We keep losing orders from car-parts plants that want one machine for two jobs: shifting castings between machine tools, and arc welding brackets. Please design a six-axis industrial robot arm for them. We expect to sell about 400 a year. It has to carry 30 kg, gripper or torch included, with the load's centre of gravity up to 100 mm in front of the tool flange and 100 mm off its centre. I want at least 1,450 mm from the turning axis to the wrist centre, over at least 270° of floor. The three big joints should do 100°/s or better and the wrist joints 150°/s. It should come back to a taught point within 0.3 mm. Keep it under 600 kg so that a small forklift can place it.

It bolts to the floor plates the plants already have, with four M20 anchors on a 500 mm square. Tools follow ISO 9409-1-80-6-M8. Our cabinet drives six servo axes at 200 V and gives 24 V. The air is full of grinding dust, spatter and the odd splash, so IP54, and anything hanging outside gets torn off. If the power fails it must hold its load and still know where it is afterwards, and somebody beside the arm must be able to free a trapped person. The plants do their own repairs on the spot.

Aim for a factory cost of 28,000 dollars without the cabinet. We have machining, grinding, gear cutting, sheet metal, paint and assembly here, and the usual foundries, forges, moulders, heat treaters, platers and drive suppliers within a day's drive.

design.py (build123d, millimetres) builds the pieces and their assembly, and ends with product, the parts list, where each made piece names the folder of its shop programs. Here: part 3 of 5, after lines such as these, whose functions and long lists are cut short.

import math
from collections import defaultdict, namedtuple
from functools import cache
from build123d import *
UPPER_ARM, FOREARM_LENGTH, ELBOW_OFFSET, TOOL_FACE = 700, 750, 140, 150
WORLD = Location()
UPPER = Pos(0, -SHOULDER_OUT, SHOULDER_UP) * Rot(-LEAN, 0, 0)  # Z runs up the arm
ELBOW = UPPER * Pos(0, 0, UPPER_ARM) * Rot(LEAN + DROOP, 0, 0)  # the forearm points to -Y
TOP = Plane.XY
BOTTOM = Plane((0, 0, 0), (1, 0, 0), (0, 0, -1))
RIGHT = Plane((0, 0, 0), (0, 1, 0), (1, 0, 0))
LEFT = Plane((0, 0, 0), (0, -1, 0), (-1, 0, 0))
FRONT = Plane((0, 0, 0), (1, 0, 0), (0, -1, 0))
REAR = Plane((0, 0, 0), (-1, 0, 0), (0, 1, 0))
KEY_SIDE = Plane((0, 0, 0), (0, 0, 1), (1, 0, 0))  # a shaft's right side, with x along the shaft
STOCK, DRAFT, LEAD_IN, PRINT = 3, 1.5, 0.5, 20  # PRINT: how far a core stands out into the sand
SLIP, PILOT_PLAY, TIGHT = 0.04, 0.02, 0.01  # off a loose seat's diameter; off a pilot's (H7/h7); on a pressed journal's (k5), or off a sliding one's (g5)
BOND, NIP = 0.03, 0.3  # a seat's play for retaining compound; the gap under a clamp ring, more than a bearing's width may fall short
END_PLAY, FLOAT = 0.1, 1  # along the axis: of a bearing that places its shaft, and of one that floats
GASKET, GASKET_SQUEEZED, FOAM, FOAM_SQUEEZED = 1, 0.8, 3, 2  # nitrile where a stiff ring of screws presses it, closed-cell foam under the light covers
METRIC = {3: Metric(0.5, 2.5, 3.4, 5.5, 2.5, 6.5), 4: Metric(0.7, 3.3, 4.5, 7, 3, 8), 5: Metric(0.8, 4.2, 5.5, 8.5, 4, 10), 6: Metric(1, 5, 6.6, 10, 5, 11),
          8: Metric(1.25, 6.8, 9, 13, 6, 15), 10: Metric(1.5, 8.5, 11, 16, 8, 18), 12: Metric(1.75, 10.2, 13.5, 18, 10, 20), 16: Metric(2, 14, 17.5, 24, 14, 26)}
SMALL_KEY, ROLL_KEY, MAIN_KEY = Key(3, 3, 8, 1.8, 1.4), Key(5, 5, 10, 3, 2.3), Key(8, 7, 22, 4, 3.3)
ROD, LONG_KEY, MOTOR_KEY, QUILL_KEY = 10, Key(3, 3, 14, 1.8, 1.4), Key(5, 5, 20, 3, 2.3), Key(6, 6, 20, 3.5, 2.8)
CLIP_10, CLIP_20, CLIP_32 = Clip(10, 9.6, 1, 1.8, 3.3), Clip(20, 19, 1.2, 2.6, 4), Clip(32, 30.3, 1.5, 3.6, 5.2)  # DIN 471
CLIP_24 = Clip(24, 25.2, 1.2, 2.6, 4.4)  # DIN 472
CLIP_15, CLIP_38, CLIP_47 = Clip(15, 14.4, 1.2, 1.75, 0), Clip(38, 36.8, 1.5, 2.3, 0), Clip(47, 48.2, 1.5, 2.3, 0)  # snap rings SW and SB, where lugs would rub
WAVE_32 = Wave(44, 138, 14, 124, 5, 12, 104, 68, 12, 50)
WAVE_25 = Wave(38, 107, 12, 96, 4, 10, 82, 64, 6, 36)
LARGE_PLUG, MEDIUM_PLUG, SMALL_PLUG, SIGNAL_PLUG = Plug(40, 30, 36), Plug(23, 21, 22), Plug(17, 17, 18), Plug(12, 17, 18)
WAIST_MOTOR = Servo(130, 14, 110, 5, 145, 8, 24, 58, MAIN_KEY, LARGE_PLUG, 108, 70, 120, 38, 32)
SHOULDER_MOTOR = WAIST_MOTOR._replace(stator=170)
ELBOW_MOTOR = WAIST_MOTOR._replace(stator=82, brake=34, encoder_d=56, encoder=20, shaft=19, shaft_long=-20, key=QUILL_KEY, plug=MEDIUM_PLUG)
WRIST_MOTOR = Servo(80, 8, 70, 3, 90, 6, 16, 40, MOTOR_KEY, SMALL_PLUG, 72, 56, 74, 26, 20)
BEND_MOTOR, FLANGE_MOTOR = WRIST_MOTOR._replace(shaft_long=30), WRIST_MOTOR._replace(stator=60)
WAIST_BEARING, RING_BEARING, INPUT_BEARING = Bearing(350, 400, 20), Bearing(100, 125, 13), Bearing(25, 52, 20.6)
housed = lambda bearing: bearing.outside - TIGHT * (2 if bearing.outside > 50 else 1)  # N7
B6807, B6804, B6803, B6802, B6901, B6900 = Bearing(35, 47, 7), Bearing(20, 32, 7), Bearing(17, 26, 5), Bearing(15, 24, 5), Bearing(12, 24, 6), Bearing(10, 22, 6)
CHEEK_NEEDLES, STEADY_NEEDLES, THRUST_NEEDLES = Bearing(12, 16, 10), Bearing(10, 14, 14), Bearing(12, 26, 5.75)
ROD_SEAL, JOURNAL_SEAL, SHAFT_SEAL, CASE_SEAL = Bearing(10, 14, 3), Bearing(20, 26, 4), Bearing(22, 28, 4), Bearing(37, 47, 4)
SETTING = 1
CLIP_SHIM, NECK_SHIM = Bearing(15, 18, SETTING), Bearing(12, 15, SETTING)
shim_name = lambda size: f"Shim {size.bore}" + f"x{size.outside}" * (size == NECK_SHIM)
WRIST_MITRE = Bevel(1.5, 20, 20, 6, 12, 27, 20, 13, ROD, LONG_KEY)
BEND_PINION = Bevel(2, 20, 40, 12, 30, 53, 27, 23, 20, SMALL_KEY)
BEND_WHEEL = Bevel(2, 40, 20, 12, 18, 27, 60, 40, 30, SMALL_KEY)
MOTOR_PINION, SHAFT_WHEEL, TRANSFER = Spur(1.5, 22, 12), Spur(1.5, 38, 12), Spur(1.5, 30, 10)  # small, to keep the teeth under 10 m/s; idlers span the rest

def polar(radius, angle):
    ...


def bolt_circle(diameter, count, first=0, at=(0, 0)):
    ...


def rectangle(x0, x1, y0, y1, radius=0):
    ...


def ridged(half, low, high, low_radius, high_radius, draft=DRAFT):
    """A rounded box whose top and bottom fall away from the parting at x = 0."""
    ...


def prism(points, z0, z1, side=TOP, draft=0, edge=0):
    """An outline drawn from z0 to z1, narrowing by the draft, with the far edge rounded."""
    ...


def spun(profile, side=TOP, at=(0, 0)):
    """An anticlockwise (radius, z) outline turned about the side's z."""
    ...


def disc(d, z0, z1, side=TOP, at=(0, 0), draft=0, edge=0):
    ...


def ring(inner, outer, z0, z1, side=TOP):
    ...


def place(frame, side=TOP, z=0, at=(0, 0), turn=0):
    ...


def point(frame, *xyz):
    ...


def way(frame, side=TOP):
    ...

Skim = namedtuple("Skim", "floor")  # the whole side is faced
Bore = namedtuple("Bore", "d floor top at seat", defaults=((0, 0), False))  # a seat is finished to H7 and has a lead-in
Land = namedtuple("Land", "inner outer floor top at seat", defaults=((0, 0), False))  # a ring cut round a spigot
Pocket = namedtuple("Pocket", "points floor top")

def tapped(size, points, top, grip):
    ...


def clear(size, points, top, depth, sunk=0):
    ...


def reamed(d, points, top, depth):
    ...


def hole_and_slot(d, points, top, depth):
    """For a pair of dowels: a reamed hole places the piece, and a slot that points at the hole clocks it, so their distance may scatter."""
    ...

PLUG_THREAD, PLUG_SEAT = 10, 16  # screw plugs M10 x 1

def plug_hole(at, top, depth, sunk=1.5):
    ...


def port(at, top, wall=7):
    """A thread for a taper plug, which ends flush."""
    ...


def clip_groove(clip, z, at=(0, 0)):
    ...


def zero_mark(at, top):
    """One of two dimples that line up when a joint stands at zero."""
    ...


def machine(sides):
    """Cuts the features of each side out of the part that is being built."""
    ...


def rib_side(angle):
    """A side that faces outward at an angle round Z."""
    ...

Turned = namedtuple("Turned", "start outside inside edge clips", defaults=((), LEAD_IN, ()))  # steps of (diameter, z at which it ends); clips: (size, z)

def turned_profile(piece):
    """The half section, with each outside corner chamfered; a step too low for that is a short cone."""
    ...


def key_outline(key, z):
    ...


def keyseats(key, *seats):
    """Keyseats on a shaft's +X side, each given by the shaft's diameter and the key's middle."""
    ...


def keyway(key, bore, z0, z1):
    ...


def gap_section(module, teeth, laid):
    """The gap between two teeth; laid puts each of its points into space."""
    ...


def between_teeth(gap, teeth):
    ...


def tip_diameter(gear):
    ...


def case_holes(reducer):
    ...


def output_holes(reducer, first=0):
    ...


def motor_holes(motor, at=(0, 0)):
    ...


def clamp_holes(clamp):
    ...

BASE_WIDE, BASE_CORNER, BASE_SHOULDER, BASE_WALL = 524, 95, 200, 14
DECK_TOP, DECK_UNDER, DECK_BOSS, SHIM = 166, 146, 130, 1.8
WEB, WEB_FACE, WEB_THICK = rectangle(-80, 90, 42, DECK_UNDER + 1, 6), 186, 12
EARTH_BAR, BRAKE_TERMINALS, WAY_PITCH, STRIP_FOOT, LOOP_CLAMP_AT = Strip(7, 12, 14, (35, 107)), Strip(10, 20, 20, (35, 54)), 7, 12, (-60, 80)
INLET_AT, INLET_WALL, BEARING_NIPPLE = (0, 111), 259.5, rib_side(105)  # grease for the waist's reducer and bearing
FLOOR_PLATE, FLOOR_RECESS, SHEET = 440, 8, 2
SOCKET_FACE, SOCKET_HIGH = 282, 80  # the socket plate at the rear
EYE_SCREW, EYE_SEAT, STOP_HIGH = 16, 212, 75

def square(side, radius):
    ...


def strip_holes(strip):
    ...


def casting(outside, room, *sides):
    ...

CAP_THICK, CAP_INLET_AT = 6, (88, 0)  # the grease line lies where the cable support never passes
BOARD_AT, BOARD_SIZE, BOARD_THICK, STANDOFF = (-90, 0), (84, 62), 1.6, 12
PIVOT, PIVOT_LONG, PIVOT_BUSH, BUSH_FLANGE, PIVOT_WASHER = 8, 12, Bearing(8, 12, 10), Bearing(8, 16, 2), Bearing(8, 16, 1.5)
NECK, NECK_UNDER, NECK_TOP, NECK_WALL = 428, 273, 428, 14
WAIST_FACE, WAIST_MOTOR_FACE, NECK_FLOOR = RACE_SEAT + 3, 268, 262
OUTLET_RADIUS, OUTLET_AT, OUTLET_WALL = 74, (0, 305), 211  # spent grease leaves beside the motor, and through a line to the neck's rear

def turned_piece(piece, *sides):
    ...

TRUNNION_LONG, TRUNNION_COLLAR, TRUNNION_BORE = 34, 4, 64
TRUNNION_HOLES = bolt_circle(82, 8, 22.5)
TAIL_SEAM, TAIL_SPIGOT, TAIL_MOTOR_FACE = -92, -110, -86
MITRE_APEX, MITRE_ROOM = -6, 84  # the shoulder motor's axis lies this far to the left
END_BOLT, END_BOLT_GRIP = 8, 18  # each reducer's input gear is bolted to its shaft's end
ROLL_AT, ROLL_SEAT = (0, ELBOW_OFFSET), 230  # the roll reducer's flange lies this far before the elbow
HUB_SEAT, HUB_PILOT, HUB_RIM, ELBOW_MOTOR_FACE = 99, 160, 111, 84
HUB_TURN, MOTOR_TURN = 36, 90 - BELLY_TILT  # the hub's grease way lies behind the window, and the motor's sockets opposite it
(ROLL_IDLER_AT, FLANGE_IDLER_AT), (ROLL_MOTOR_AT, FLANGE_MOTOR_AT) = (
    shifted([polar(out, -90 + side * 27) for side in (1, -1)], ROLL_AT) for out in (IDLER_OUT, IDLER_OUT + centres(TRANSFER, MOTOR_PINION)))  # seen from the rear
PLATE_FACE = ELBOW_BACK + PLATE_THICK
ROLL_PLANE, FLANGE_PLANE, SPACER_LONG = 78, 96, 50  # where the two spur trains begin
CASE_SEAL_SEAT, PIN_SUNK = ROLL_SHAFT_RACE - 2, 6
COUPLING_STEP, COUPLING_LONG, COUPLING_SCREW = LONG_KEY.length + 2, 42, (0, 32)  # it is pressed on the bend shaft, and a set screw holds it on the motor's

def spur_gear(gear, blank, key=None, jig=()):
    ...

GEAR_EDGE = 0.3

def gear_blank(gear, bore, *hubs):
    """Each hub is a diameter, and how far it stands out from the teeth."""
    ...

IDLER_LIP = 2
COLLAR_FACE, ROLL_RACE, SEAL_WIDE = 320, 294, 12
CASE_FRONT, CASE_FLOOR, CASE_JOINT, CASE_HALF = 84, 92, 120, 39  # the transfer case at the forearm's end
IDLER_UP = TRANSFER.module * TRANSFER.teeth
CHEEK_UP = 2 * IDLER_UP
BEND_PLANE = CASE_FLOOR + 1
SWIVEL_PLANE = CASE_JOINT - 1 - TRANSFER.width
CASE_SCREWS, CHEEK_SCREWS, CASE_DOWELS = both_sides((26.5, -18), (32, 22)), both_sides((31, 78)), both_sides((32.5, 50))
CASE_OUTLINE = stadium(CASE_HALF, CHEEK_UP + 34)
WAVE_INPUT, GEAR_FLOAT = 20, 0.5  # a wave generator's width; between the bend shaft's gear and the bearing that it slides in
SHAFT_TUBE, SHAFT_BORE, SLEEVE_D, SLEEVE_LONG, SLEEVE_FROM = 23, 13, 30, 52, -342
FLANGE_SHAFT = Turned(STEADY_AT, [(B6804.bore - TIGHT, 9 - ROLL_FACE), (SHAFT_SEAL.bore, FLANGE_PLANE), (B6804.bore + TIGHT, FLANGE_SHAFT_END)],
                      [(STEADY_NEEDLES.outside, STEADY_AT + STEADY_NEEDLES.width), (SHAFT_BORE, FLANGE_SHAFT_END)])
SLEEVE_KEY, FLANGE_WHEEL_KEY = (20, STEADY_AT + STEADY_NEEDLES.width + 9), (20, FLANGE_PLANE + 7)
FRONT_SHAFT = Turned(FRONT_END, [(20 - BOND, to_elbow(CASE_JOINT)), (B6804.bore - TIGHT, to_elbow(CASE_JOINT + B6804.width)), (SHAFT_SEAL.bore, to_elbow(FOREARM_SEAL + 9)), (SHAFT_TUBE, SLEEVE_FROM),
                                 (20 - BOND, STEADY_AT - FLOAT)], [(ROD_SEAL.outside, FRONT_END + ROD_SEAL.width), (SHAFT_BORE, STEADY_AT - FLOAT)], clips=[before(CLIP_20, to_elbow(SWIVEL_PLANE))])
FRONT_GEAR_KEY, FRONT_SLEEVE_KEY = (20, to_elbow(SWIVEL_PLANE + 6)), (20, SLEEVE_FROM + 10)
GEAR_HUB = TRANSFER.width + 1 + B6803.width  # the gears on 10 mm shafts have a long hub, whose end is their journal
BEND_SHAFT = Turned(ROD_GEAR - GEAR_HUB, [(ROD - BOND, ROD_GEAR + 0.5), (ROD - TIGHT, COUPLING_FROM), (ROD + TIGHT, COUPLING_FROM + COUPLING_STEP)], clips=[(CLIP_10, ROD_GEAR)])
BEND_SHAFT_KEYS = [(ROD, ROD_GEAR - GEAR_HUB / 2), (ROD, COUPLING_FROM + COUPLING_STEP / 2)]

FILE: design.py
def make_flange_shaft():
    return turned_piece(FLANGE_SHAFT, keyseats(LONG_KEY, SLEEVE_KEY), keyseats(SMALL_KEY, FLANGE_WHEEL_KEY))


def make_front_flange_shaft():
    return turned_piece(FRONT_SHAFT, keyseats(SMALL_KEY, FRONT_GEAR_KEY), keyseats(LONG_KEY, FRONT_SLEEVE_KEY))


def make_bend_shaft():
    return turned_piece(BEND_SHAFT, keyseats(LONG_KEY, *BEND_SHAFT_KEYS))


# ================================================================ wrist
WRIST_DRUM, DRUM_UNDER, DRUM_TOP, DRUM_BORE = 149, 49, 114, 104
MITRE_SEAT, WHEEL_SEAT = WRIST_MITRE.back + SETTING, BEND_WHEEL.back + SETTING  # the shoulders behind the gears' shims
BEND_SEAT = CHEEK_UP - WHEEL_SEAT
BEND_FACE = BEND_SEAT - WAVE_32.length
DRUM_COVER_HOLES = bolt_circle(128, 8, 22.5)
CHEEK_RACE, CASE_CROWN = BEND_PINION.back + SETTING, 400


@cache
def outer_wrist_outside():
    """The bend drum, its cheek, and the transfer case."""
    with BuildPart() as wrist:
        add(prism(CASE_OUTLINE, CASE_JOINT + STOCK, CASE_FRONT - 1, REAR) & disc(2 * CASE_CROWN, -100, 200, at=(0, CASE_FRONT + CASE_CROWN)))
        fillet(wrist.faces().sort_by(Axis.Y)[0].edges(), 4)
        add(prism(ridged(CASE_HALF - 4, DRUM_UNDER + 3, DRUM_TOP - 1, 8, 16), 50, CASE_FRONT + 8, REAR))
        add(disc(WRIST_DRUM, DRUM_UNDER - STOCK, DRUM_TOP + STOCK))
    return wrist.part


@cache
def outer_wrist_room():
    with BuildPart() as room:
        add(spun([(0, DRUM_UNDER - 25), (WAVE_32.flange / 2 - STOCK, DRUM_UNDER - 25), (WAVE_32.flange / 2 - STOCK, BEND_SEAT - STOCK), (DRUM_BORE / 2 - 2, BEND_SEAT - STOCK), (DRUM_BORE / 2 - 2, DRUM_TOP + 25), (0, DRUM_TOP + 25)]))
    return room.part


OUTER_WRIST_SIDES = [
    (REAR, [Skim(CASE_JOINT), Pocket(rectangle(-26, 26, -26, CHEEK_UP + 26, 26), CASE_FLOOR, CASE_JOINT + 1), Bore(B6804.outside + BOND, CHEEK_RACE, CASE_FLOOR, (0, CHEEK_UP), True), Bore(28, 44, CHEEK_RACE, (0, CHEEK_UP)),
            Bore(housed(B6803), CASE_FLOOR - B6803.width, CASE_FLOOR, seat=True), Bore(23, CASE_FLOOR - B6803.width - 1, CASE_FLOOR - B6803.width), Bore(10, CASE_FLOOR - PIN_SUNK, CASE_FLOOR, (0, IDLER_UP), True),
            tapped(6, CHEEK_SCREWS, CASE_JOINT, 13), *hole_and_slot(5, CASE_DOWELS, CASE_JOINT, 9)]),
    (TOP, [Bore(WRIST_DRUM + 2, DRUM_TOP, DRUM_TOP + STOCK + 1), Bore(DRUM_BORE, BEND_SEAT - STOCK - 1, DRUM_TOP, seat=True), tapped(5, DRUM_COVER_HOLES, DRUM_TOP, 10)]),
    (BOTTOM, [Bore(WRIST_DRUM + 2, -DRUM_UNDER, -DRUM_UNDER + STOCK + 1), Bore(WAVE_32.flange, -BEND_SEAT, -DRUM_UNDER, seat=True)])]
CASE_PORTS = [(-(CASE_FLOOR + CASE_JOINT) / 2, up) for up in (0, 64)]
OUTER_WRIST_JIG = [(BOTTOM, [tapped(5, case_holes(WAVE_32), -BEND_SEAT, 12)]), (FRONT, [clear(6, CASE_SCREWS, -CASE_FRONT, CASE_JOINT - CASE_FRONT, 6), zero_mark((0, 66), WRIST_DRUM / 2)]),
                   (LEFT, [port(at, CASE_HALF, 13) for at in CASE_PORTS])]


def make_outer_wrist():
    return casting(outer_wrist_outside(), outer_wrist_room(), OUTER_WRIST_SIDES, OUTER_WRIST_JIG)


DRUM_COVER_BOSS, DRUM_COVER_HIGH = 12, 16
CROSS_RACE, RELIEF = CHEEK_UP + MITRE_SEAT - DRUM_TOP, 0.5  # above the cover's face; behind the inner rings of the cross shaft's bearings


@cache
def drum_cover_outside():
    """A low dome with a boss for each screw."""
    with BuildPart() as cover:
        add(spun([(0, -3 - STOCK), (WRIST_DRUM / 2, -3 - STOCK), (WRIST_DRUM / 2 - 0.5, 6, 3), (46, DRUM_COVER_HIGH - 2, 20), (0, DRUM_COVER_HIGH)]))
        add([disc(18, 0, DRUM_COVER_BOSS + 2, at=at, draft=4, edge=2) for at in DRUM_COVER_HOLES])
    return cover.part


DRUM_COVER_SIDES = [(BOTTOM, [Skim(3), Land(DRUM_BORE - PILOT_PLAY, WRIST_DRUM + 4, 0, 3, seat=True), Bore(DRUM_BORE - 10, -CROSS_RACE, 4),
                              Bore(housed(B6900), -CROSS_RACE - B6900.width, -CROSS_RACE, seat=True), Bore(19, -CROSS_RACE - B6900.width - RELIEF, -CROSS_RACE - B6900.width)])]
DRUM_PLUG_AT = (0, -30)
DRUM_COVER_JIG = [(TOP, [clear(5, DRUM_COVER_HOLES, DRUM_COVER_BOSS + 2, DRUM_COVER_BOSS + 2, 7), plug_hole(DRUM_PLUG_AT, DRUM_COVER_HIGH, 13, 3)])]


def make_drum_cover():
    return casting(drum_cover_outside(), None, DRUM_COVER_SIDES, DRUM_COVER_JIG)


# Transfer gears and the short shafts in the cheek
SMALL_GEAR_BLANK, WIDE_GEAR_BLANK = gear_blank(TRANSFER, ROD, (19.5, 1), (B6803.bore - TIGHT, GEAR_HUB - TRANSFER.width)), gear_blank(TRANSFER, 20, (23.5, 1))
IDLER_BLANK = Turned(0, [(tip_diameter(TRANSFER), TRANSFER.width)], [(19, IDLER_LIP), (housed(B6900), TRANSFER.width)], GEAR_EDGE)

IDLER_PIN = Turned(CASE_FLOOR - PIN_SUNK, [(10 - BOND, BEND_PLANE + IDLER_LIP + B6900.width), (13, SWIVEL_PLANE + TRANSFER.width - IDLER_LIP - B6900.width), (10 - BOND, CASE_JOINT + PIN_SUNK)])
BEND_SLEEVE = Turned(BEND_PINION.front, [(20 - BOND, CHEEK_RACE), (20 + TIGHT, CHEEK_RACE + B6804.width), (23, CASE_FLOOR - B6804.width), (20 + TIGHT, BEND_PLANE + TRANSFER.width)],
                     [(CHEEK_NEEDLES.outside, BEND_PINION.front + CHEEK_NEEDLES.width), (13.5, BEND_PLANE + TRANSFER.width)])
BEND_SLEEVE_KEYS = [(BEND_PINION.bore, 46), (20, BEND_PLANE + 4)]
MITRE_END, MITRE_KEY = WRIST_MITRE.front - SETTING, (WRIST_MITRE.front + WRIST_MITRE.back) / 2
CHEEK_SHAFT = Turned(MITRE_END, [(ROD - BOND, MITRE_SEAT), (CHEEK_NEEDLES.bore - TIGHT, BEND_PINION.front + CHEEK_NEEDLES.width + 2), (13, BEND_PLANE + TRANSFER.width),
                                 (THRUST_NEEDLES.bore - TIGHT, SWIVEL_PLANE), (ROD + TIGHT, SWIVEL_PLANE + GEAR_HUB)])
CHEEK_SHAFT_KEYS = [(ROD, MITRE_KEY), (ROD, SWIVEL_PLANE + GEAR_HUB / 2)]
# The cross shaft carries the bend wheel and its wave generator on two bearings, between a collar and a shimmed circlip.
# The shim under its foot circlip sets its height, and the one under its head bearing its end play.
CROSS_FOOT, WHEEL_TOP = -20, CHEEK_UP - BEND_WHEEL.front
WHEEL_RACES = [BEND_SEAT - WAVE_INPUT, WHEEL_TOP - B6802.width]
WHEEL_STUB, WHEEL_KEY = WHEEL_TOP - BEND_SEAT, (BEND_WHEEL.bore, -5.2)
CROSS_SHAFT = Turned(CROSS_FOOT - B6900.width + RELIEF, [(ROD - TIGHT, MITRE_END), (ROD + TIGHT, MITRE_SEAT), (19, WHEEL_RACES[0]), (B6803.bore - TIGHT, WHEEL_RACES[1] - NIP),
                                                (B6802.bore - TIGHT, CHEEK_UP + MITRE_END), (ROD - BOND, CHEEK_UP + WRIST_MITRE.back), (ROD - TIGHT, DRUM_TOP + CROSS_RACE + B6900.width - RELIEF)],
                     clips=[(CLIP_10, CROSS_FOOT + SETTING), (CLIP_15, WHEEL_TOP + SETTING)])
CROSS_SHAFT_KEYS = [(ROD, MITRE_KEY), (ROD, CHEEK_UP + MITRE_KEY)]
SWIVEL_SEAT = 92  # the flange reducer's seat, before the wrist centre
SWIVEL_FACE, SWIVEL_RECESS = SWIVEL_SEAT + WAVE_25.length, SWIVEL_SEAT - 4
SWIVEL_RACES = [MITRE_SEAT, 76]  # between a lip and a circlip in the inner wrist
SWIVEL_SHOULDER = SWIVEL_RACES[1] - SETTING  # a shim between it and the front bearing sets the end play
SWIVEL_CLIP = (CLIP_24, SWIVEL_RACES[1] + B6901.width + END_PLAY / 2)
SWIVEL_SHAFT = Turned(MITRE_END, [(ROD - BOND, MITRE_SEAT), (B6901.bore + TIGHT, SWIVEL_RACES[0] + B6901.width), (NECK_SHIM.outside, SWIVEL_SHOULDER), (B6901.bore + TIGHT, SWIVEL_SEAT),
                                  (ROD - BOND, SWIVEL_SEAT + WAVE_INPUT + 3)], clips=[(CLIP_10, SWIVEL_SEAT + WAVE_INPUT + END_PLAY / 2)])
SWIVEL_SHAFT_KEYS = [(ROD, MITRE_KEY), (ROD, SWIVEL_SEAT + WAVE_INPUT / 2)]


def make_narrow_bore_gear():
    return spur_gear(TRANSFER, SMALL_GEAR_BLANK, LONG_KEY)


def make_wide_bore_gear():
    return spur_gear(TRANSFER, WIDE_GEAR_BLANK, SMALL_KEY)


def make_idler():
    return spur_gear(TRANSFER, IDLER_BLANK)


def make_idler_pin():
    return turned_piece(IDLER_PIN)


def make_bend_sleeve():
    return turned_piece(BEND_SLEEVE, keyseats(SMALL_KEY, *BEND_SLEEVE_KEYS))


def make_cheek_shaft():
    return turned_piece(CHEEK_SHAFT, keyseats(LONG_KEY, *CHEEK_SHAFT_KEYS))


def make_cross_shaft():
    return turned_piece(CROSS_SHAFT, keyseats(LONG_KEY, *CROSS_SHAFT_KEYS))


def make_swivel_shaft():
    return turned_piece(SWIVEL_SHAFT, keyseats(LONG_KEY, *SWIVEL_SHAFT_KEYS))


INNER_BARREL, INNER_TOP, INNER_UNDER, INNER_SCREW_SEAT, NOSE_RIM = 122, 46, -44, -37, 127
TOOL_DISC = 148
INNER_SCREWS = [(x, y) for x, y in output_holes(WAVE_32) if abs(x) > 1 or y < 0]  # none where the swivel shaft passes


@cache
def inner_wrist_outside():
    """A barrel on the bend axis, with a neck that flares to the flange."""
    r = INNER_BARREL / 2
    with BuildPart() as wrist:
        add(spun([(0, INNER_UNDER - 2), (r - 8, INNER_UNDER + 1, 14), (r, 0), (r - 1.5, INNER_TOP + STOCK), (0, INNER_TOP + STOCK)]))
        add(spun([(0, 30), (38, 30), (42, 75, 3), (56, 78.5, 5), (60, 102, 25), (TOOL_DISC / 2, 117, 5), (TOOL_DISC / 2, NOSE_RIM + STOCK), (0, NOSE_RIM + STOCK)], FRONT))
    return wrist.part


@cache
def inner_wrist_room():
    with BuildPart() as room:
        add(disc(WAVE_25.flange - 2 * STOCK, SWIVEL_SEAT + STOCK, NOSE_RIM + 35, FRONT))
        add([disc(WAVE_32.output - 2 * STOCK, BEND_FACE + STOCK, INNER_TOP + 25, draft=1), disc(44, BEND_FACE + 5, CROSS_FOOT + 4, edge=4)])
    return room.part


# Grease goes in at the drum's cover and at the tool flange's centre, and comes out under the barrel and beside the neck, where a set screw closes the thin wall
BARREL_PORT, BARREL_PORT_FACE, NECK_PORT, NECK_PORT_FACE = (0, -18.5), 44.5, (87, 0), 57
INNER_WRIST_SIDES = [
    (TOP, [Bore(INNER_BARREL + 2, INNER_TOP, INNER_TOP + STOCK + 1), Bore(WAVE_32.output, BEND_FACE, INNER_TOP, seat=True), Bore(50, CROSS_FOOT, BEND_FACE),
           Bore(housed(B6900), CROSS_FOOT - B6900.width, CROSS_FOOT, seat=True), Bore(19, CROSS_FOOT - B6900.width - RELIEF, CROSS_FOOT - B6900.width),
           zero_mark((0, -NECK_PORT[0]), NECK_PORT_FACE), zero_mark((0, 4 - NOSE_RIM), TOOL_DISC / 2)]),
    (FRONT, [Skim(NOSE_RIM), Bore(WAVE_25.flange, SWIVEL_SEAT, NOSE_RIM, seat=True), Bore(90, SWIVEL_RECESS, SWIVEL_SEAT), Bore(B6901.outside, SWIVEL_RACES[0], SWIVEL_RECESS, seat=True),
             Bore(B6901.outside - 3, 20, SWIVEL_RACES[0]), clip_groove(*SWIVEL_CLIP)]),
    (LEFT, [tapped(6, [NECK_PORT], NECK_PORT_FACE, 6)._replace(depth=22)])]
INNER_WRIST_JIG = [(FRONT, [tapped(4, case_holes(WAVE_25), SWIVEL_SEAT, 8.5)]),
                   (BOTTOM, [clear(6, INNER_SCREWS, -INNER_UNDER, BEND_FACE - INNER_UNDER, INNER_SCREW_SEAT - INNER_UNDER), port(BARREL_PORT, BARREL_PORT_FACE)._replace(depth=BARREL_PORT_FACE + CROSS_FOOT + 1)])]


def make_inner_wrist():
    return casting(inner_wrist_outside(), inner_wrist_room(), INNER_WRIST_SIDES, INNER_WRIST_JIG)


# The tool face is ISO 9409-1-80-6-M8: six M8 on 80, an 8 H7 dowel hole, a 50 H7 recess.
TOOL_FLANGE = Turned(SWIVEL_FACE - 2, [(TOOL_DISC, TOOL_FACE - 6), (100, TOOL_FACE)], [(WAVE_25.output, SWIVEL_FACE), (PLUG_THREAD - 1, TOOL_FACE - 6), (50, TOOL_FACE)])
TOOL_SCREWS = output_holes(WAVE_25, 15)
TOOL_FLANGE_SIDES = [(TOP, [clear(6, TOOL_SCREWS, TOOL_FACE, TOOL_FACE - SWIVEL_FACE, 8), tapped(8, bolt_circle(80, 6), TOOL_FACE, 10), reamed(8, [polar(40, 90)], TOOL_FACE, 10),
                            port((0, 0), TOOL_FACE - 6)])]
TOOL_FLANGE_JIG = [(REAR, [zero_mark((0, SWIVEL_FACE + 2), TOOL_DISC / 2)])]


def make_tool_flange():
    return turned_piece(TOOL_FLANGE, TOOL_FLANGE_SIDES, TOOL_FLANGE_JIG)


# ================================================================ bought parts
AIR = 0.5  # between the parts of a unit that turn against each other
SOCKET_LONG = 8
Panel = namedtuple("Panel", "outside inside")
PANEL_SOCKET, PANEL_BATTERY, NUT_THICK = Panel(22, 26), Panel(12, 62), 6
WAVE_SUNK, WAVE_TAPPED = {5: 6, 4: 4.5}, 12
MITRE_SET_SCREW, COUPLING_D, COUPLING_SIDE = (0, 55), 26, rib_side(-60)
LUG_THICK, LUG_LONG, BLANK_LONG = 1, 20, 8
CLAMP_TAPPED, WAY_DEEP, LINER_LONG = 12, 2, 50  # the liner reaches through trunnion and casting
BUFFER_STUD, EYE_STUD, PLUG_LONG = 10, 27, 8
GREASE_LINE, FITTING_STUD, FITTING_OFF, FITTING_AXIS, FITTING_LONG = 8, 6, 1, 12, 18


def hexagon(across_flats, z0, z1):
    return prism(bolt_circle(across_flats / math.cos(math.pi / 6), 6), z0, z1)


def shank(size, length):
    return [(0, -length), (0.4 * size, -length), (size / 2, 0.1 * size - length)]


def socket_head(profile, key, top, deep):
    with BuildPart() as screw:
        add(spun(profile))
        add(hexagon(key, top - deep, top), mode=Mode.SUBTRACT)
    return screw.part


@cache
def make_cap_screw(size, length):
    r = METRIC[size].head / 2
    return socket_head([*shank(size, length), (size / 2, 0), (r, 0), (r, 0.9 * size), (r - 0.1 * size, size), (0, size)], METRIC[size].key, size, 0.55 * size)


@cache
def make_countersunk_screw(size, length):
    return socket_head([*shank(size, length), (size / 2, -0.62 * size), (1.12 * size, 0), (0, 0)], 0.62 * size, 0, 0.45 * size)


@cache
def make_button_screw(size, length):
    return socket_head([*shank(size, length), (size / 2, 0), (0.95 * size, 0), (0.95 * size, 0.1 * size), (0.7 * size, 0.4 * size), (0.4 * size, 0.55 * size), (0, 0.55 * size)], 0.6 * size, 0.55 * size, 0.4 * size)


@cache
def make_set_screw(size, length):
    return socket_head([*shank(size, length), (size / 2, 0), (0, 0)], size / 2, 0, 0.55 * size)


@cache
def make_screw_plug():
    return socket_head([*shank(PLUG_THREAD, PLUG_LONG), (PLUG_THREAD / 2, 0), (7, 0), (7, 3), (0, 3)], 5, 3, 5)


def make_grease_nipple():
    with BuildPart() as nipple:
        add([spun([*shank(6, FITTING_STUD), (3, 0), (2.5, 5), (3.25, 7.5), (2, 10), (0, 10)]), hexagon(7, 0, 3)])
    return nipple.part


def make_line_fitting(angled):
    """A push-in fitting for a grease line, which leaves along +x if it is angled, and along +z if not."""
    way_out = (RIGHT, (0, FITTING_AXIS)) if angled else (TOP, (0, 0))
    with BuildPart() as fitting:
        add([disc(PLUG_THREAD, 0, -FITTING_STUD), hexagon(13, 0, 5), disc(12.5, 5, FITTING_LONG + angled, edge=1), disc(12, 0, FITTING_LONG, *way_out)])
        add([disc(GREASE_LINE - 2, -FITTING_STUD, FITTING_AXIS + 2), disc(GREASE_LINE - 1, 0, FITTING_LONG, *way_out)], mode=Mode.SUBTRACT)
    return fitting.part


@cache
def make_circlip(clip):
    """As it lies in its groove; the gap is on +x."""
    r, out = clip.groove / 2, 1 if clip.groove < clip.d else -1
    lugs = [polar(r + out * (clip.lug / 2 + 0.1), side * math.degrees((clip.lug / 2 + 1) / (r + out * clip.lug / 2))) for side in (1, -1)]
    with BuildPart() as circlip:
        add(ring(*sorted((2 * r, 2 * (r + out * clip.band))), 0, clip.thick))
        if clip.lug:
            add([disc(clip.lug - 0.2, 0, clip.thick, at=at) for at in lugs])
            add([disc(0.45 * clip.lug, 0, clip.thick, at=at) for at in lugs], mode=Mode.SUBTRACT)
        add(prism(rectangle(0, clip.d, -0.8, 0.8), 0, clip.thick), mode=Mode.SUBTRACT)
    return circlip.part


def make_pivot_screw():
    return socket_head([*shank(6, PIVOT_LONG + CAP_THICK), (3, -PIVOT_LONG), (PIVOT / 2, -PIVOT_LONG), (PIVOT / 2, 0), (6.5, 0), (6.5, 5.5), (0, 5.5)], 4, 5.5, 3.3)


def make_pivot_bush():
    with BuildPart() as bush:
        add(spun(turned_profile(Turned(0, [(BUSH_FLANGE.outside, BUSH_FLANGE.width), (PIVOT_BUSH.outside + 3 * TIGHT, PIVOT_BUSH.width)], [(PIVOT + SLIP, PIVOT_BUSH.width)], GEAR_EDGE))))
    return bush.part


def make_eye_bolt():
    with BuildPart() as bolt:
        add(spun([*shank(EYE_SCREW, EYE_STUD), (EYE_SCREW / 2, 0), (17.5, 0), (17.5, 6), (10.5, 12), (0, 12)]))
        with Locations(Pos(0, 0, 31.6) * Rot(90, 0, 0)):
            Torus(24.5, 7)
    return bolt.part


def make_buffer():
    with BuildPart() as buffer:
        add(spun([*shank(8, BUFFER_STUD), (4, 0), (16, 0), (16, 3), (14, 16, 9), (0, 16)]))
    return buffer.part


@cache
def make_dowel(d, length):
    return turned_piece(Turned(0, [(d, length)]))


@cache
def make_sleeve(bore, outside, length):
    with BuildPart() as sleeve:
        add(ring(bore, outside, 0, length))
    return sleeve.part


def make_shim(size):
    return make_sleeve(size.bore + END_PLAY, size.outside, size.width)


def make_blanking_plug():
    return turned_piece(Turned(-BLANK_LONG, [(8.5 + SLIP, 0)]))


def make_earth_lug():
    """A ring terminal; its wire leaves along +x."""
    with BuildPart() as lug:
        add([disc(12, 0, LUG_THICK), prism(rectangle(0, LUG_LONG - 7, -2.5, 2.5), 0, LUG_THICK), disc(5, LUG_LONG - 8, LUG_LONG, RIGHT, (0, 2.9))])
        add(disc(6.4, 0, LUG_THICK), mode=Mode.SUBTRACT)
    return lug.part


def make_grommet(bore, hole, long):
    """It lines a hole from z = 0 down, with a lip above."""
    r, lip = hole / 2, hole / 2 + 1.5
    with BuildPart() as grommet:
        add(spun([(bore / 2, -long, 1), (r, -long), (r, 0), (lip, 0), (lip, 2), (bore / 2, 2, 1)]))
    return grommet.part


def make_clamp(clamp, bundle, tapped_foot=False):
    """The bundle runs through it along y. Its two halves and their rubber lining are drawn as one"""
    with BuildPart() as body:
        add(prism(rectangle(-clamp.wide / 2, clamp.wide / 2, -clamp.long / 2, clamp.long / 2, 4), 0, clamp.high))
        add(spun([(0, -clamp.long), (bundle / 2 + 3, -clamp.long / 2), (bundle / 2, 3 - clamp.long / 2), (bundle / 2, clamp.long / 2 - 3), (bundle / 2 + 3, clamp.long / 2), (0, clamp.long)],
                 FRONT, (0, clamp.high / 2)), mode=Mode.SUBTRACT)
        if tapped_foot:
            add([disc(6, 0, CLAMP_TAPPED, at=at) for at in clamp_holes(clamp)], mode=Mode.SUBTRACT)
        else:
            machine([(TOP, [clear(6, clamp_holes(clamp), clamp.high, clamp.high, clamp.high - clamp.seat)])])
    return body.part


def strip_way(strip, k):
    return WAY_PITCH * (k - (strip.ways - 1) / 2), 0


def make_terminal_strip(strip):
    """A row of ways between two feet; the wires go in from above."""
    half = strip.ways * WAY_PITCH / 2
    with BuildPart() as block:
        add(prism(rectangle(-half, half, -strip.wide / 2, strip.wide / 2), 0, strip.high))
        add(prism(rectangle(-half - STRIP_FOOT, half + STRIP_FOOT, -strip.wide / 2, strip.wide / 2, 2), 0, SHEET))
        add([disc(METRIC[5].clear, 0, SHEET, at=at) for at in strip_holes(strip)], mode=Mode.SUBTRACT)
        add([disc(WAY_PITCH - 1.5, strip.high - WAY_DEEP, strip.high, at=strip_way(strip, k)) for k in range(strip.ways)], mode=Mode.SUBTRACT)
    return block.part


@cache
def make_key(key):
    with BuildPart() as part:
        add(prism(key_outline(key, 0), 0, key.height, KEY_SIDE))
    return part.part


@cache
def make_bearing_ring(bearing, outer):
    """In a large bearing the inner ring carries the rolling elements as a ridge, which runs in the outer ring's track."""
    r, R, w, e = bearing.bore / 2, bearing.outside / 2, bearing.width, 0.3
    land, ridge = r + 0.32 * (R - r), 0.3 * (R - r)
    track = [(land, 0), *[(land, 0.25 * w), (land + ridge, 0.5 * w), (land, 0.75 * w)] * (r > 10), (land, w)]
    with BuildPart() as part:
        add(spun([(R - e, 0), (R, e), (R, w - e), (R - e, w), *((x + 0.2, z) for x, z in track[::-1])] if outer else [(r + e, w), (r, w - e), (r, e), (r + e, 0), *track]))
    return part.part


def make_lip_seal():
    r, R = RING_BEARING.bore / 2, RING_BEARING.outside / 2
    with BuildPart() as seal:
        add(spun([(R - 2.5, 0), (R, 0), (R, SEAL_WIDE), (r + 1, SEAL_WIDE), (r + 2, 7), (r - 0.3, 3.5), (r + 1.5, 1), (r + 4, 2), (r + 4, SEAL_WIDE - 2.5), (R - 2.5, SEAL_WIDE - 2.5)]))
    return seal.part


def make_shaft_seal(size):
    """The grease lies at z = 0."""
    r, R, w = size.bore / 2, size.outside / 2 + PILOT_PLAY, size.width
    with BuildPart() as seal:
        add(spun([(r + 1, 0), (R, 0), (R, w), (r + 0.5, w), (r + 0.5, 2.5), (r - 0.15, 1)]))
    return seal.part


def make_coupling():
    with BuildPart() as coupling:
        add(spun(turned_profile(Turned(0, [(COUPLING_D, COUPLING_LONG)], [(ROD, COUPLING_STEP), (BEND_MOTOR.shaft, COUPLING_LONG)]))))
        add([keyway(LONG_KEY, ROD, -1, COUPLING_STEP + 1), keyway(BEND_MOTOR.key, BEND_MOTOR.shaft, COUPLING_STEP, COUPLING_LONG + 1),
             disc(5, 0, COUPLING_D, COUPLING_SIDE, COUPLING_SCREW)], mode=Mode.SUBTRACT)
    return coupling.part


def make_shaft_sleeve():
    with BuildPart() as sleeve:
        add(spun(turned_profile(Turned(0, [(SLEEVE_D, SLEEVE_LONG)], [(B6804.bore, SLEEVE_LONG)]))))
        add(keyway(LONG_KEY, B6804.bore, -1, SLEEVE_LONG + 1), mode=Mode.SUBTRACT)
    return sleeve.part


@cache
def make_bevel_gear(gear, set_screw=None):
    """The teeth are drawn straight, the shoulder's curved ones too, simplified; the apex of the pitch cone is the origin."""
    cone, heel = math.atan2(gear.teeth, gear.mate), gear.module * math.hypot(gear.teeth, gear.mate) / 2
    along, out, toe = Vector(math.sin(cone), 0, math.cos(cone)), Vector(math.cos(cone), 0, -math.sin(cone)), 1 - gear.face / heel
    virtual = gear.teeth / math.cos(cone)
    tip, rim = along * heel + out * gear.module, along * heel - out * (2 * gear.module)
    web = along * (heel * toe) + out * ((gear.front - along.Z * heel * toe) / out.Z)
    gap = Solid.make_loft([gap_section(gear.module, virtual, lambda x, y: (along * heel + out * (x - gear.module * virtual / 2) + Vector(0, y, 0)) * size) for size in (toe - 0.05, 1.05)], True)
    with BuildPart() as part:
        add(spun([(gear.bore / 2, gear.front), (web.X, web.Z), (tip.X * toe, tip.Z * toe), (tip.X, tip.Z), (rim.X, rim.Z), (gear.hub / 2, rim.Z), (gear.hub / 2, gear.back - 1),
                  (gear.boss / 2, gear.back - 1), (gear.boss / 2, gear.back), (gear.bore / 2, gear.back)]))
        add(between_teeth(gap, gear.teeth), mode=Mode.SUBTRACT)
        add(keyway(gear.key, gear.bore, gear.front - 1, gear.back + 1), mode=Mode.SUBTRACT)
        if set_screw:
            add(disc(6, 0, gear.hub, FRONT, set_screw), mode=Mode.SUBTRACT)
    return part.part


# Cycloidal reducers: z = 0 is the output face, and z runs into the reducer.
input_gear_end = lambda reducer: reducer.length - 14


@cache
def make_cycloid_case(c):
    bore = c.carrier + 2 * AIR
    with BuildPart() as case:
        add(spun(turned_profile(Turned(10, [(c.case - PILOT_PLAY, c.flange_from), (c.flange, c.flange_to), (c.case - PILOT_PLAY, c.length - 2)], [(bore, 20), (bore + 14, c.length - 14), (bore, c.length - 2)]))))
        machine([(TOP, [clear(c.case_screw, case_holes(c), c.flange_to, c.flange_to - c.flange_from)])])
    return case.part


@cache
def make_cycloid_carrier(c):
    socket = [(39, c.shaft_end + 8 + AIR)] * (c.shaft_end > c.input_from)
    with BuildPart() as carrier:
        add(spun(turned_profile(Turned(0, [(c.carrier - PILOT_PLAY, 20 + AIR), (c.carrier + 14, c.length - 14 - AIR), (c.carrier, c.length)], [*socket, (25, c.length)]))))
        machine([(TOP, [clear(c.output_screw, output_holes(c), c.length, c.length, c.length - c.screw_seat)])])
    return carrier.part


@cache
def make_cycloid_input(c):
    end = input_gear_end(c)
    with BuildPart() as gear:
        add(spun(turned_profile(Turned(c.input_from, [(38, c.shaft_end + 8), (24, end)], [(24, c.shaft_end), (METRIC[END_BOLT].clear, end)]))))
        add(keyway(MAIN_KEY, 24, c.input_from - 1, c.shaft_end), mode=Mode.SUBTRACT)
    return gear.part


def make_cycloid_quill(c, m):
    """An input gear with a keyed stub for a hollow motor shaft; it draws out through the carrier."""
    end, seat = input_gear_end(c), m.shaft / 2 - m.key.in_shaft
    with BuildPart() as gear:
        add(spun(turned_profile(Turned(c.shaft_end + AIR, [(m.shaft - TIGHT, c.input_from), (24, end)], [(METRIC[END_BOLT].clear, end)]))))
        add(prism(key_outline(m.key, (c.shaft_end + c.input_from) / 2), seat, seat + m.key.height, KEY_SIDE))
    return gear.part


# Strain-wave reducers with a crossed roller bearing: z = 0 is the seat, and z runs to the output face.
@cache
def make_wave_case(w):
    bore = w.output - 12
    with BuildPart() as case:
        add(spun(turned_profile(Turned(0, [(w.flange - PILOT_PLAY, w.thick)], [(bore, 4), (bore + 10, w.thick - 4), (bore, w.thick)]))))
        machine([(TOP, [clear(w.case_screw, case_holes(w), w.thick, w.thick, WAVE_SUNK[w.case_screw])])])
    return case.part


@cache
def make_wave_output(w):
    neck = w.output - 12 - 2 * AIR
    with BuildPart() as output:
        add(spun(turned_profile(Turned(1, [(neck, 4 + AIR), (neck + 10, w.thick - 4 - AIR), (neck, w.thick + AIR), (w.output - PILOT_PLAY, w.length)], [(w.bore, 5), (w.bore + 8, 15), (w.bore, w.length)]))))
        add([disc(6, w.length - WAVE_TAPPED, w.length, at=at) for at in output_holes(w)], mode=Mode.SUBTRACT)
    return output.part


def make_wave_input(w, bore, key, stub=0):
    """With a keyed bore, or with a keyed hollow stub and a bearing seat in each end."""
    body = w.bore - 2 * AIR
    with BuildPart() as generator:
        add(spun(turned_profile(Turned(0, [(body, 5 + AIR), (body + 8, 15 - AIR), (body, WAVE_INPUT)], [(bore, WAVE_INPUT)]))))
        if stub:
            add(ring(bore, stub + TIGHT, -WHEEL_STUB, 1))
            add([disc(housed(size), z, z + size.width) for size, z in ((B6802, -WHEEL_STUB), (B6803, WAVE_INPUT - B6803.width))], mode=Mode.SUBTRACT)
            machine(keyseats(key, WHEEL_KEY))
        else:
            add(keyway(key, bore, -1, WAVE_INPUT + 1), mode=Mode.SUBTRACT)
    return generator.part


# Servo motors: z = 0 is the flange face, the shaft points to +z and the sockets to +x.
def power_socket(m):
    return place(WORLD, RIGHT, m.square / 2 - 2, (0, m.plug.thread / 2 + 3 - m.stator))


def signal_socket(m):
    return place(WORLD, RIGHT, m.encoder_d / 2, (0, -m.stator - m.brake - m.encoder / 2))


def rotor_steps(m, air):
    """From the code disc to the front bearing: diameters, and the z at which each ends."""
    brake, encoder = -m.stator - m.brake / 2, -m.stator - m.brake - m.encoder / 2
    steps = [(m.encoder_d - 20, encoder + 1 + air), (12, brake - 2 - air), (m.brake_d - 22, brake + 2 + air), (12, 8 - m.stator - air), (m.square / 2, air - m.flange - 8), (m.shaft + (4 if m.shaft_long > 0 else 11), m.pilot_high)]
    return encoder - 1 - air, [(d + 2 * air, z) for d, z in steps]


def rotor_room(m):
    return spun(turned_profile(Turned(*rotor_steps(m, AIR), edge=0.1)))


def make_stator(m):
    with BuildPart() as stator:
        add(prism(square(m.square, 0), -m.flange, 0) & disc(m.circle + m.screw + 6, -m.flange, 0))
        add([disc(m.pilot - PILOT_PLAY, 0, m.pilot_high), prism(bolt_circle((m.square - 4) / math.cos(math.pi / 8), 8, 22.5), -m.flange, -m.stator)])
        add(power_socket(m) * disc(m.plug.thread, -2, SOCKET_LONG))
        add([rotor_room(m), *(disc(METRIC[m.screw].clear, -m.flange, 0, at=at) for at in motor_holes(m))], mode=Mode.SUBTRACT)
    return stator.part


def make_rotor(m):
    start, steps = rotor_steps(m, 0)
    seat = m.shaft / 2 - m.key.in_shaft
    with BuildPart() as rotor:
        if m.shaft_long > 0:
            add(spun(turned_profile(Turned(start, [*steps, (m.shaft - TIGHT, m.shaft_long)]))))
            add(prism(key_outline(m.key, m.shaft_long - 3 - m.key.length / 2), seat, seat + m.key.height, KEY_SIDE))
        else:
            add(spun(turned_profile(Turned(start, steps))))
            add([disc(m.shaft, m.shaft_long, m.pilot_high), keyway(m.key, m.shaft, m.shaft_long, m.pilot_high)], mode=Mode.SUBTRACT)
        if m.key != MOTOR_KEY:
            add(disc(END_BOLT, m.shaft_long - END_BOLT_GRIP - 3, m.shaft_long), mode=Mode.SUBTRACT)
    return rotor.part


def make_brake(m):
    with BuildPart() as brake:
        add(disc(m.brake_d, -m.stator, -m.stator - m.brake, edge=2))
        add(rotor_room(m), mode=Mode.SUBTRACT)
    return brake.part


def make_encoder(m):
    with BuildPart() as encoder:
        add([disc(m.encoder_d, -m.stator - m.brake, -m.stator - m.brake - m.encoder, edge=3), signal_socket(m) * disc(SIGNAL_PLUG.thread, -4, SOCKET_LONG)])
        add(rotor_room(m), mode=Mode.SUBTRACT)
    return encoder.part


@cache
def make_angle_plug(size):
    """It screws onto a socket along z; the cable leaves along +x."""
    thread, axis, outlet = size
    with BuildPart() as plug:
        add([disc(thread + 4, 1, 11), disc(thread + 1, 11, axis + max(thread / 2 - 1.5, 7), edge=2), disc(thread - 4.5, 0, outlet, RIGHT, (0, axis))])
        add(disc(thread, 0, SOCKET_LONG), mode=Mode.SUBTRACT)
    return plug.part


def make_panel_fitting(thread, size, hollow):
    """A socket or a battery holder: its collar lies on the plate, and its thread points to -z."""
    with BuildPart() as fitting:
        add([disc(thread, 0, -size.inside, edge=1), disc(thread + 6, 0, 3), disc(thread + 2, 3, size.outside, edge=1)])
        if hollow:
            add([disc(thread - 4, 8, size.outside), prism(rectangle(-1.5, 1.5, 0, thread / 2 - 0.5), 8, size.outside)], mode=Mode.SUBTRACT)
            add([disc(2, 7, size.outside - 4, at=at) for at in bolt_circle(thread - 12, 12) + bolt_circle(thread - 20, 6)])
        else:
            add(prism(rectangle(-1, 1, -thread / 2, thread / 2), size.outside - 2, size.outside), mode=Mode.SUBTRACT)
    return fitting.part


def make_panel_nut(thread):
    with BuildPart() as nut:
        add(hexagon(thread + 5, 0, NUT_THICK))
        add(disc(thread, 0, NUT_THICK), mode=Mode.SUBTRACT)
    return nut.part


# ================================================================ where each copy goes, in the order of assembly
PLACES, BODIES, JOINS, JOINTS, COUPLES, FASTENERS = defaultdict(list), defaultdict(list), [], [], [], {}
OUTSIDE = 400
UNFOLDED = {"elbow": -60}
FLIP = Rot(180, 0, 0)
along_z = lambda z: Pos(0, 0, z)


def fit(name, body, *places):
    copies = [f"{name}-{len(PLACES[name]) + k + 1}" for k in range(len(places))]
    PLACES[name] += places
    BODIES[body] += copies
    return copies


def last(name):
    return f"{name}-{len(PLACES[name])}"


def put(copies, frame=None, side=TOP, travel=OUTSIDE, then=()):
    """A step that brings copies in from a side; then: further moves on the way out."""
    if frame is None:
        return {"put": copies}
    if then:
        return {"put": copies, "path": [[v * far for v in way(frame, to)] for to, far in ((side, travel), *then)]}
    return {"put": copies, "from": way(frame, side), "travel": travel}


def group(name, steps, *way_in, **more):
    return [{"group": name, "steps": steps}, put(["@" + name], *way_in, **more)]


def pressed(copies, *into):
    JOINS.extend([copy, other, "press"] for copy in copies for other in into)
    return copies


def bonded(copies, *into):
    """With retaining compound, or by its own adhesive back."""
    JOINS.extend([copy, other, "glue"] for copy in copies for other in into)
    return copies


# Cap screws are class 12.9, the others 10.9; all go in with a locking and sealing compound, and machined joints with liquid gasket
def screws(size, length, body, frame, side, z, points, kind="Cap screw", **more):
    name = f"{kind} M{size}x{length}"
    FASTENERS[name] = {"bought": f"{dict(Cap='ISO4762', Countersunk='ISO10642', Button='ISO7380', Set='ISO4026')[kind.split()[0]]} M{size}x{length}", "finish": "blackened steel" if size > 6 else "zinc steel"}
    return put(fit(name, body, *(place(frame, side, z, at) for at in points)), frame, side, **more)


def set_screw(size, length, body, gear_at, bore, at):
    return screws(size, length, body, gear_at, FRONT, bore / 2 + length, [at], "Set screw", travel=60)


def dowels(d, length, body, frame, side, z, points, into):
    name = f"Dowel {d}x{length}"
    FASTENERS[name] = {"bought": f"ISO2338 {d}x{length}"}
    return put(pressed(fit(name, body, *(place(frame, side, z, at) for at in points)), into), frame, side)


def key(size, body, shaft, seat, **more):
    d, z = seat
    return put(fit(f"Key {size.width}x{size.height}x{size.length}", body, shaft * Pos(d / 2 - size.in_shaft, 0, z)), shaft, RIGHT, **more)


def circlip(body, shaft, seat, side=TOP, **more):
    clip, z = seat
    return put(fit(f"Circlip {clip.d}", body, shaft * along_z(z) * Rot(0, 0, 180)), shaft, side, **more)


def bearing(name, at, inner_body, outer_body):
    return fit(f"{name} inner ring", inner_body, at) + fit(f"{name} outer ring", outer_body, at)


def seated(ring, into):
    pressed([ring], into)


def hinge(name, on, moves, at, swing=None, **more):
    JOINTS.append({"name": name, "type": "hinge", "on": on, "moves": moves, "at": point(at, 0, 0, 0), "axis": way(at), **({"range": swing} if swing else {}), **more})


def geared(name, on, at, drive, ratio, follower, driver, **more):
    """A shaft that is a body of its own, and follows another joint."""
    hinge(name, on, name, at)
    COUPLES.append({"follows": name, "drive": drive, "ratio": ratio, "between": [follower, driver], **more})


def motor(name, at, rotor_at, body, rotor_body):
    return [*fit(f"{name} stator", body, at), *fit(f"{name} rotor", rotor_body, rotor_at), *fit(f"{name} brake", body, at), *fit(f"{name} encoder", body, at)]


def cycloid(name, case_at, carrier_at, input_at, case_body, carrier_body, input_body):
    return [*fit(f"{name} case", case_body, case_at), *fit(f"{name} carrier", carrier_body, carrier_at), *fit(f"{name} input gear", input_body, input_at)]


def wave(name, case_at, output_at, input_at, case_body, output_body, input_body):
    return [*fit(f"{name} case", case_body, case_at), *fit(f"{name} output", output_body, output_at), *fit(f"{name} wave generator", input_body, input_at)]


def carrier_screws(reducer, length, body, at):
    return screws(reducer.output_screw, length, body, at, TOP, reducer.screw_seat, output_holes(reducer))


def end_bolt(reducer, body, at):
    return screws(END_BOLT, round(input_gear_end(reducer) - reducer.shaft_end + END_BOLT_GRIP, -1), body, at, TOP, input_gear_end(reducer), [(0, 0)])


def wave_screws(w, length, body, at):
    return screws(w.case_screw, length, body, at, TOP, w.thick - WAVE_SUNK[w.case_screw], case_holes(w))


def screw_plug(body, at):
    return put(fit("Screw plug", body, at), at, travel=60)


def taper_plugs(body, frame, side, z, *points):
    return put(fit("Taper plug", body, *(place(frame, side, z, at) for at in points)), frame, side, 60)


def idler(name, at, pin, pin_body):
    """An idler with its bearing; at: its lipped face."""
    gear, (inner, outer) = fit("Idler", name, at), bearing("Bearing 6900", at * along_z(IDLER_LIP), pin_body, name)
    bonded([inner], pin), seated(outer, *gear)
    return group(name, [put(gear), put([inner, outer], at)], at, BOTTOM)


def shim(size, body, at, *way_in, **more):
    return put(fit(shim_name(size), body, at), *way_in, **more)


def shaft_seal(size, body, at, into, side):
    return put(pressed(fit("Shaft seal" if size == SHAFT_SEAL else f"Shaft seal {size.bore}", body, at), into), at, side)


def cable_clamp(name, clamp, length, body, at):
    return [put(fit(name, body, at), at), screws(6, length, body, at, TOP, clamp.seat, clamp_holes(clamp))]


def sheet_cover(name, gasket, holes, body, at, travel=OUTSIDE, then=(), inside=()):
    """inside: the steps that fit things to the cover before it goes on."""
    cover = at * along_z(FOAM_SQUEEZED)
    plate = fit(name, body, cover)
    closing = group(name.lower(), [put(plate), *inside], at) if inside else [put(plate, at, TOP, travel, then)]
    return [put(fit(gasket, body, at), at, TOP, travel, then), *closing, screws(5, 12, body, cover, TOP, SHEET, holes, "Button screw", travel=travel)]


def domed_cover(name, dome, length, body, at):
    cover = at * along_z(GASKET_SQUEEZED)
    return [put(fit(f"{name} gasket", body, at), at), put(fit(f"{name} cover", body, cover), at), screws(dome.screw, length, body, cover, TOP, dome.seat, dome.holes),
            screw_plug(body, cover * along_z(dome.high - 1.5))]


def trunnion(at, body, housing_body):
    tube = fit("Trunnion", body, at)
    inner, outer = bearing("Ring bearing", at * along_z(TRUNNION_LONG - TRUNNION_COLLAR - RING_BEARING.width), body, housing_body)
    seated(inner, *tube)
    return [*group(f"{body} trunnion", [put(tube), put([inner, outer], at, BOTTOM)], at), screws(6, 40, body, at, TOP, TRUNNION_LONG - 6.5, TRUNNION_HOLES),
            put(pressed(fit("Trunnion grommet", body, at * along_z(TRUNNION_LONG)), *tube), at)]

# Each motor: its type, its place, and the ways its power and signal plugs point.
MOTORS = {"Waist": (WAIST_MOTOR, place(WORLD, BOTTOM, -WAIST_MOTOR_FACE, turn=180), 90, 0),
          "Shoulder": (SHOULDER_MOTOR, place(UPPER, TOP, TAIL_MOTOR_FACE, (MITRE_APEX, 0), 90), 90, 0),
          "Elbow": (ELBOW_MOTOR, place(ELBOW, RIGHT, ELBOW_MOTOR_FACE, turn=MOTOR_TURN), -90, 0),
          "Roll": (WRIST_MOTOR, place(ELBOW, REAR, PLATE_FACE, ROLL_MOTOR_AT, -90) * FLIP, 90, 180),
          "Bend": (BEND_MOTOR, place(ELBOW, REAR, PLATE_FACE + SPACER_LONG, ROLL_AT) * FLIP, 0, 0),
          "Flange": (FLANGE_MOTOR, place(ELBOW, REAR, PLATE_FACE, FLANGE_MOTOR_AT, -90) * FLIP, 180, 180)}
PLUGS = {axis: (at * power_socket(m) * Rot(0, 0, power), at * signal_socket(m) * Rot(0, 0, signal)) for axis, (m, at, power, signal) in MOTORS.items()}


def plugs(axis, body, *way_in):
    names = f"Power plug M{MOTORS[axis][0].plug.thread}", "Signal plug"
    return [put(fit(name, body, at), *(way_in or (at, TOP, 80))) for name, at in zip(names, PLUGS[axis])]


def motor_screws(axis, length, body):
    m, at = MOTORS[axis][:2]
    return screws(m.screw, length, body, at, BOTTOM, m.flange, motor_holes(m))


WAIST_RATIO, SHOULDER_RATIO, ELBOW_RATIO, ROLL_RATIO, BEND_RATIO, FLANGE_RATIO = 156, 201, 145, 80, 50, 80
PANEL_AT = place(WORLD, REAR, SOCKET_FACE + GASKET_SQUEEZED, (0, SOCKET_HIGH))
STRIPS = {name: (strip, place(WORLD, REAR, WEB_FACE, strip.at)) for name, strip in (("Earth bar", EARTH_BAR), ("Brake terminals", BRAKE_TERMINALS))}
BOARD_PLACE = PANEL_AT * Pos(*BOARD_AT, SHEET - STANDOFF - BOARD_THICK)
# The waist's two grease lines: an elbow on the reducer's room, and a union inside the wall's plug.
GREASE_LINES = {"base": (place(WORLD, BOTTOM, CAP_THICK - DECK_BOSS + FITTING_OFF, CAP_INLET_AT), place(WORLD, RIGHT, INLET_WALL - BASE_WALL - FITTING_OFF, INLET_AT) * FLIP),
                "turret": (place(WORLD, TOP, WAIST_MOTOR_FACE + FITTING_OFF, (0, OUTLET_RADIUS), 90), place(WORLD, REAR, OUTLET_WALL - NECK_WALL - FITTING_OFF, OUTLET_AT) * FLIP)}


def line_fittings(body):
    elbow, union = GREASE_LINES[body]
    return [put(fit("Grease elbow", body, elbow), elbow), {"put": fit("Grease union", body, union), "path": [[70 * v for v in way(union)], [OUTSIDE * v for v in way(elbow)]]}]
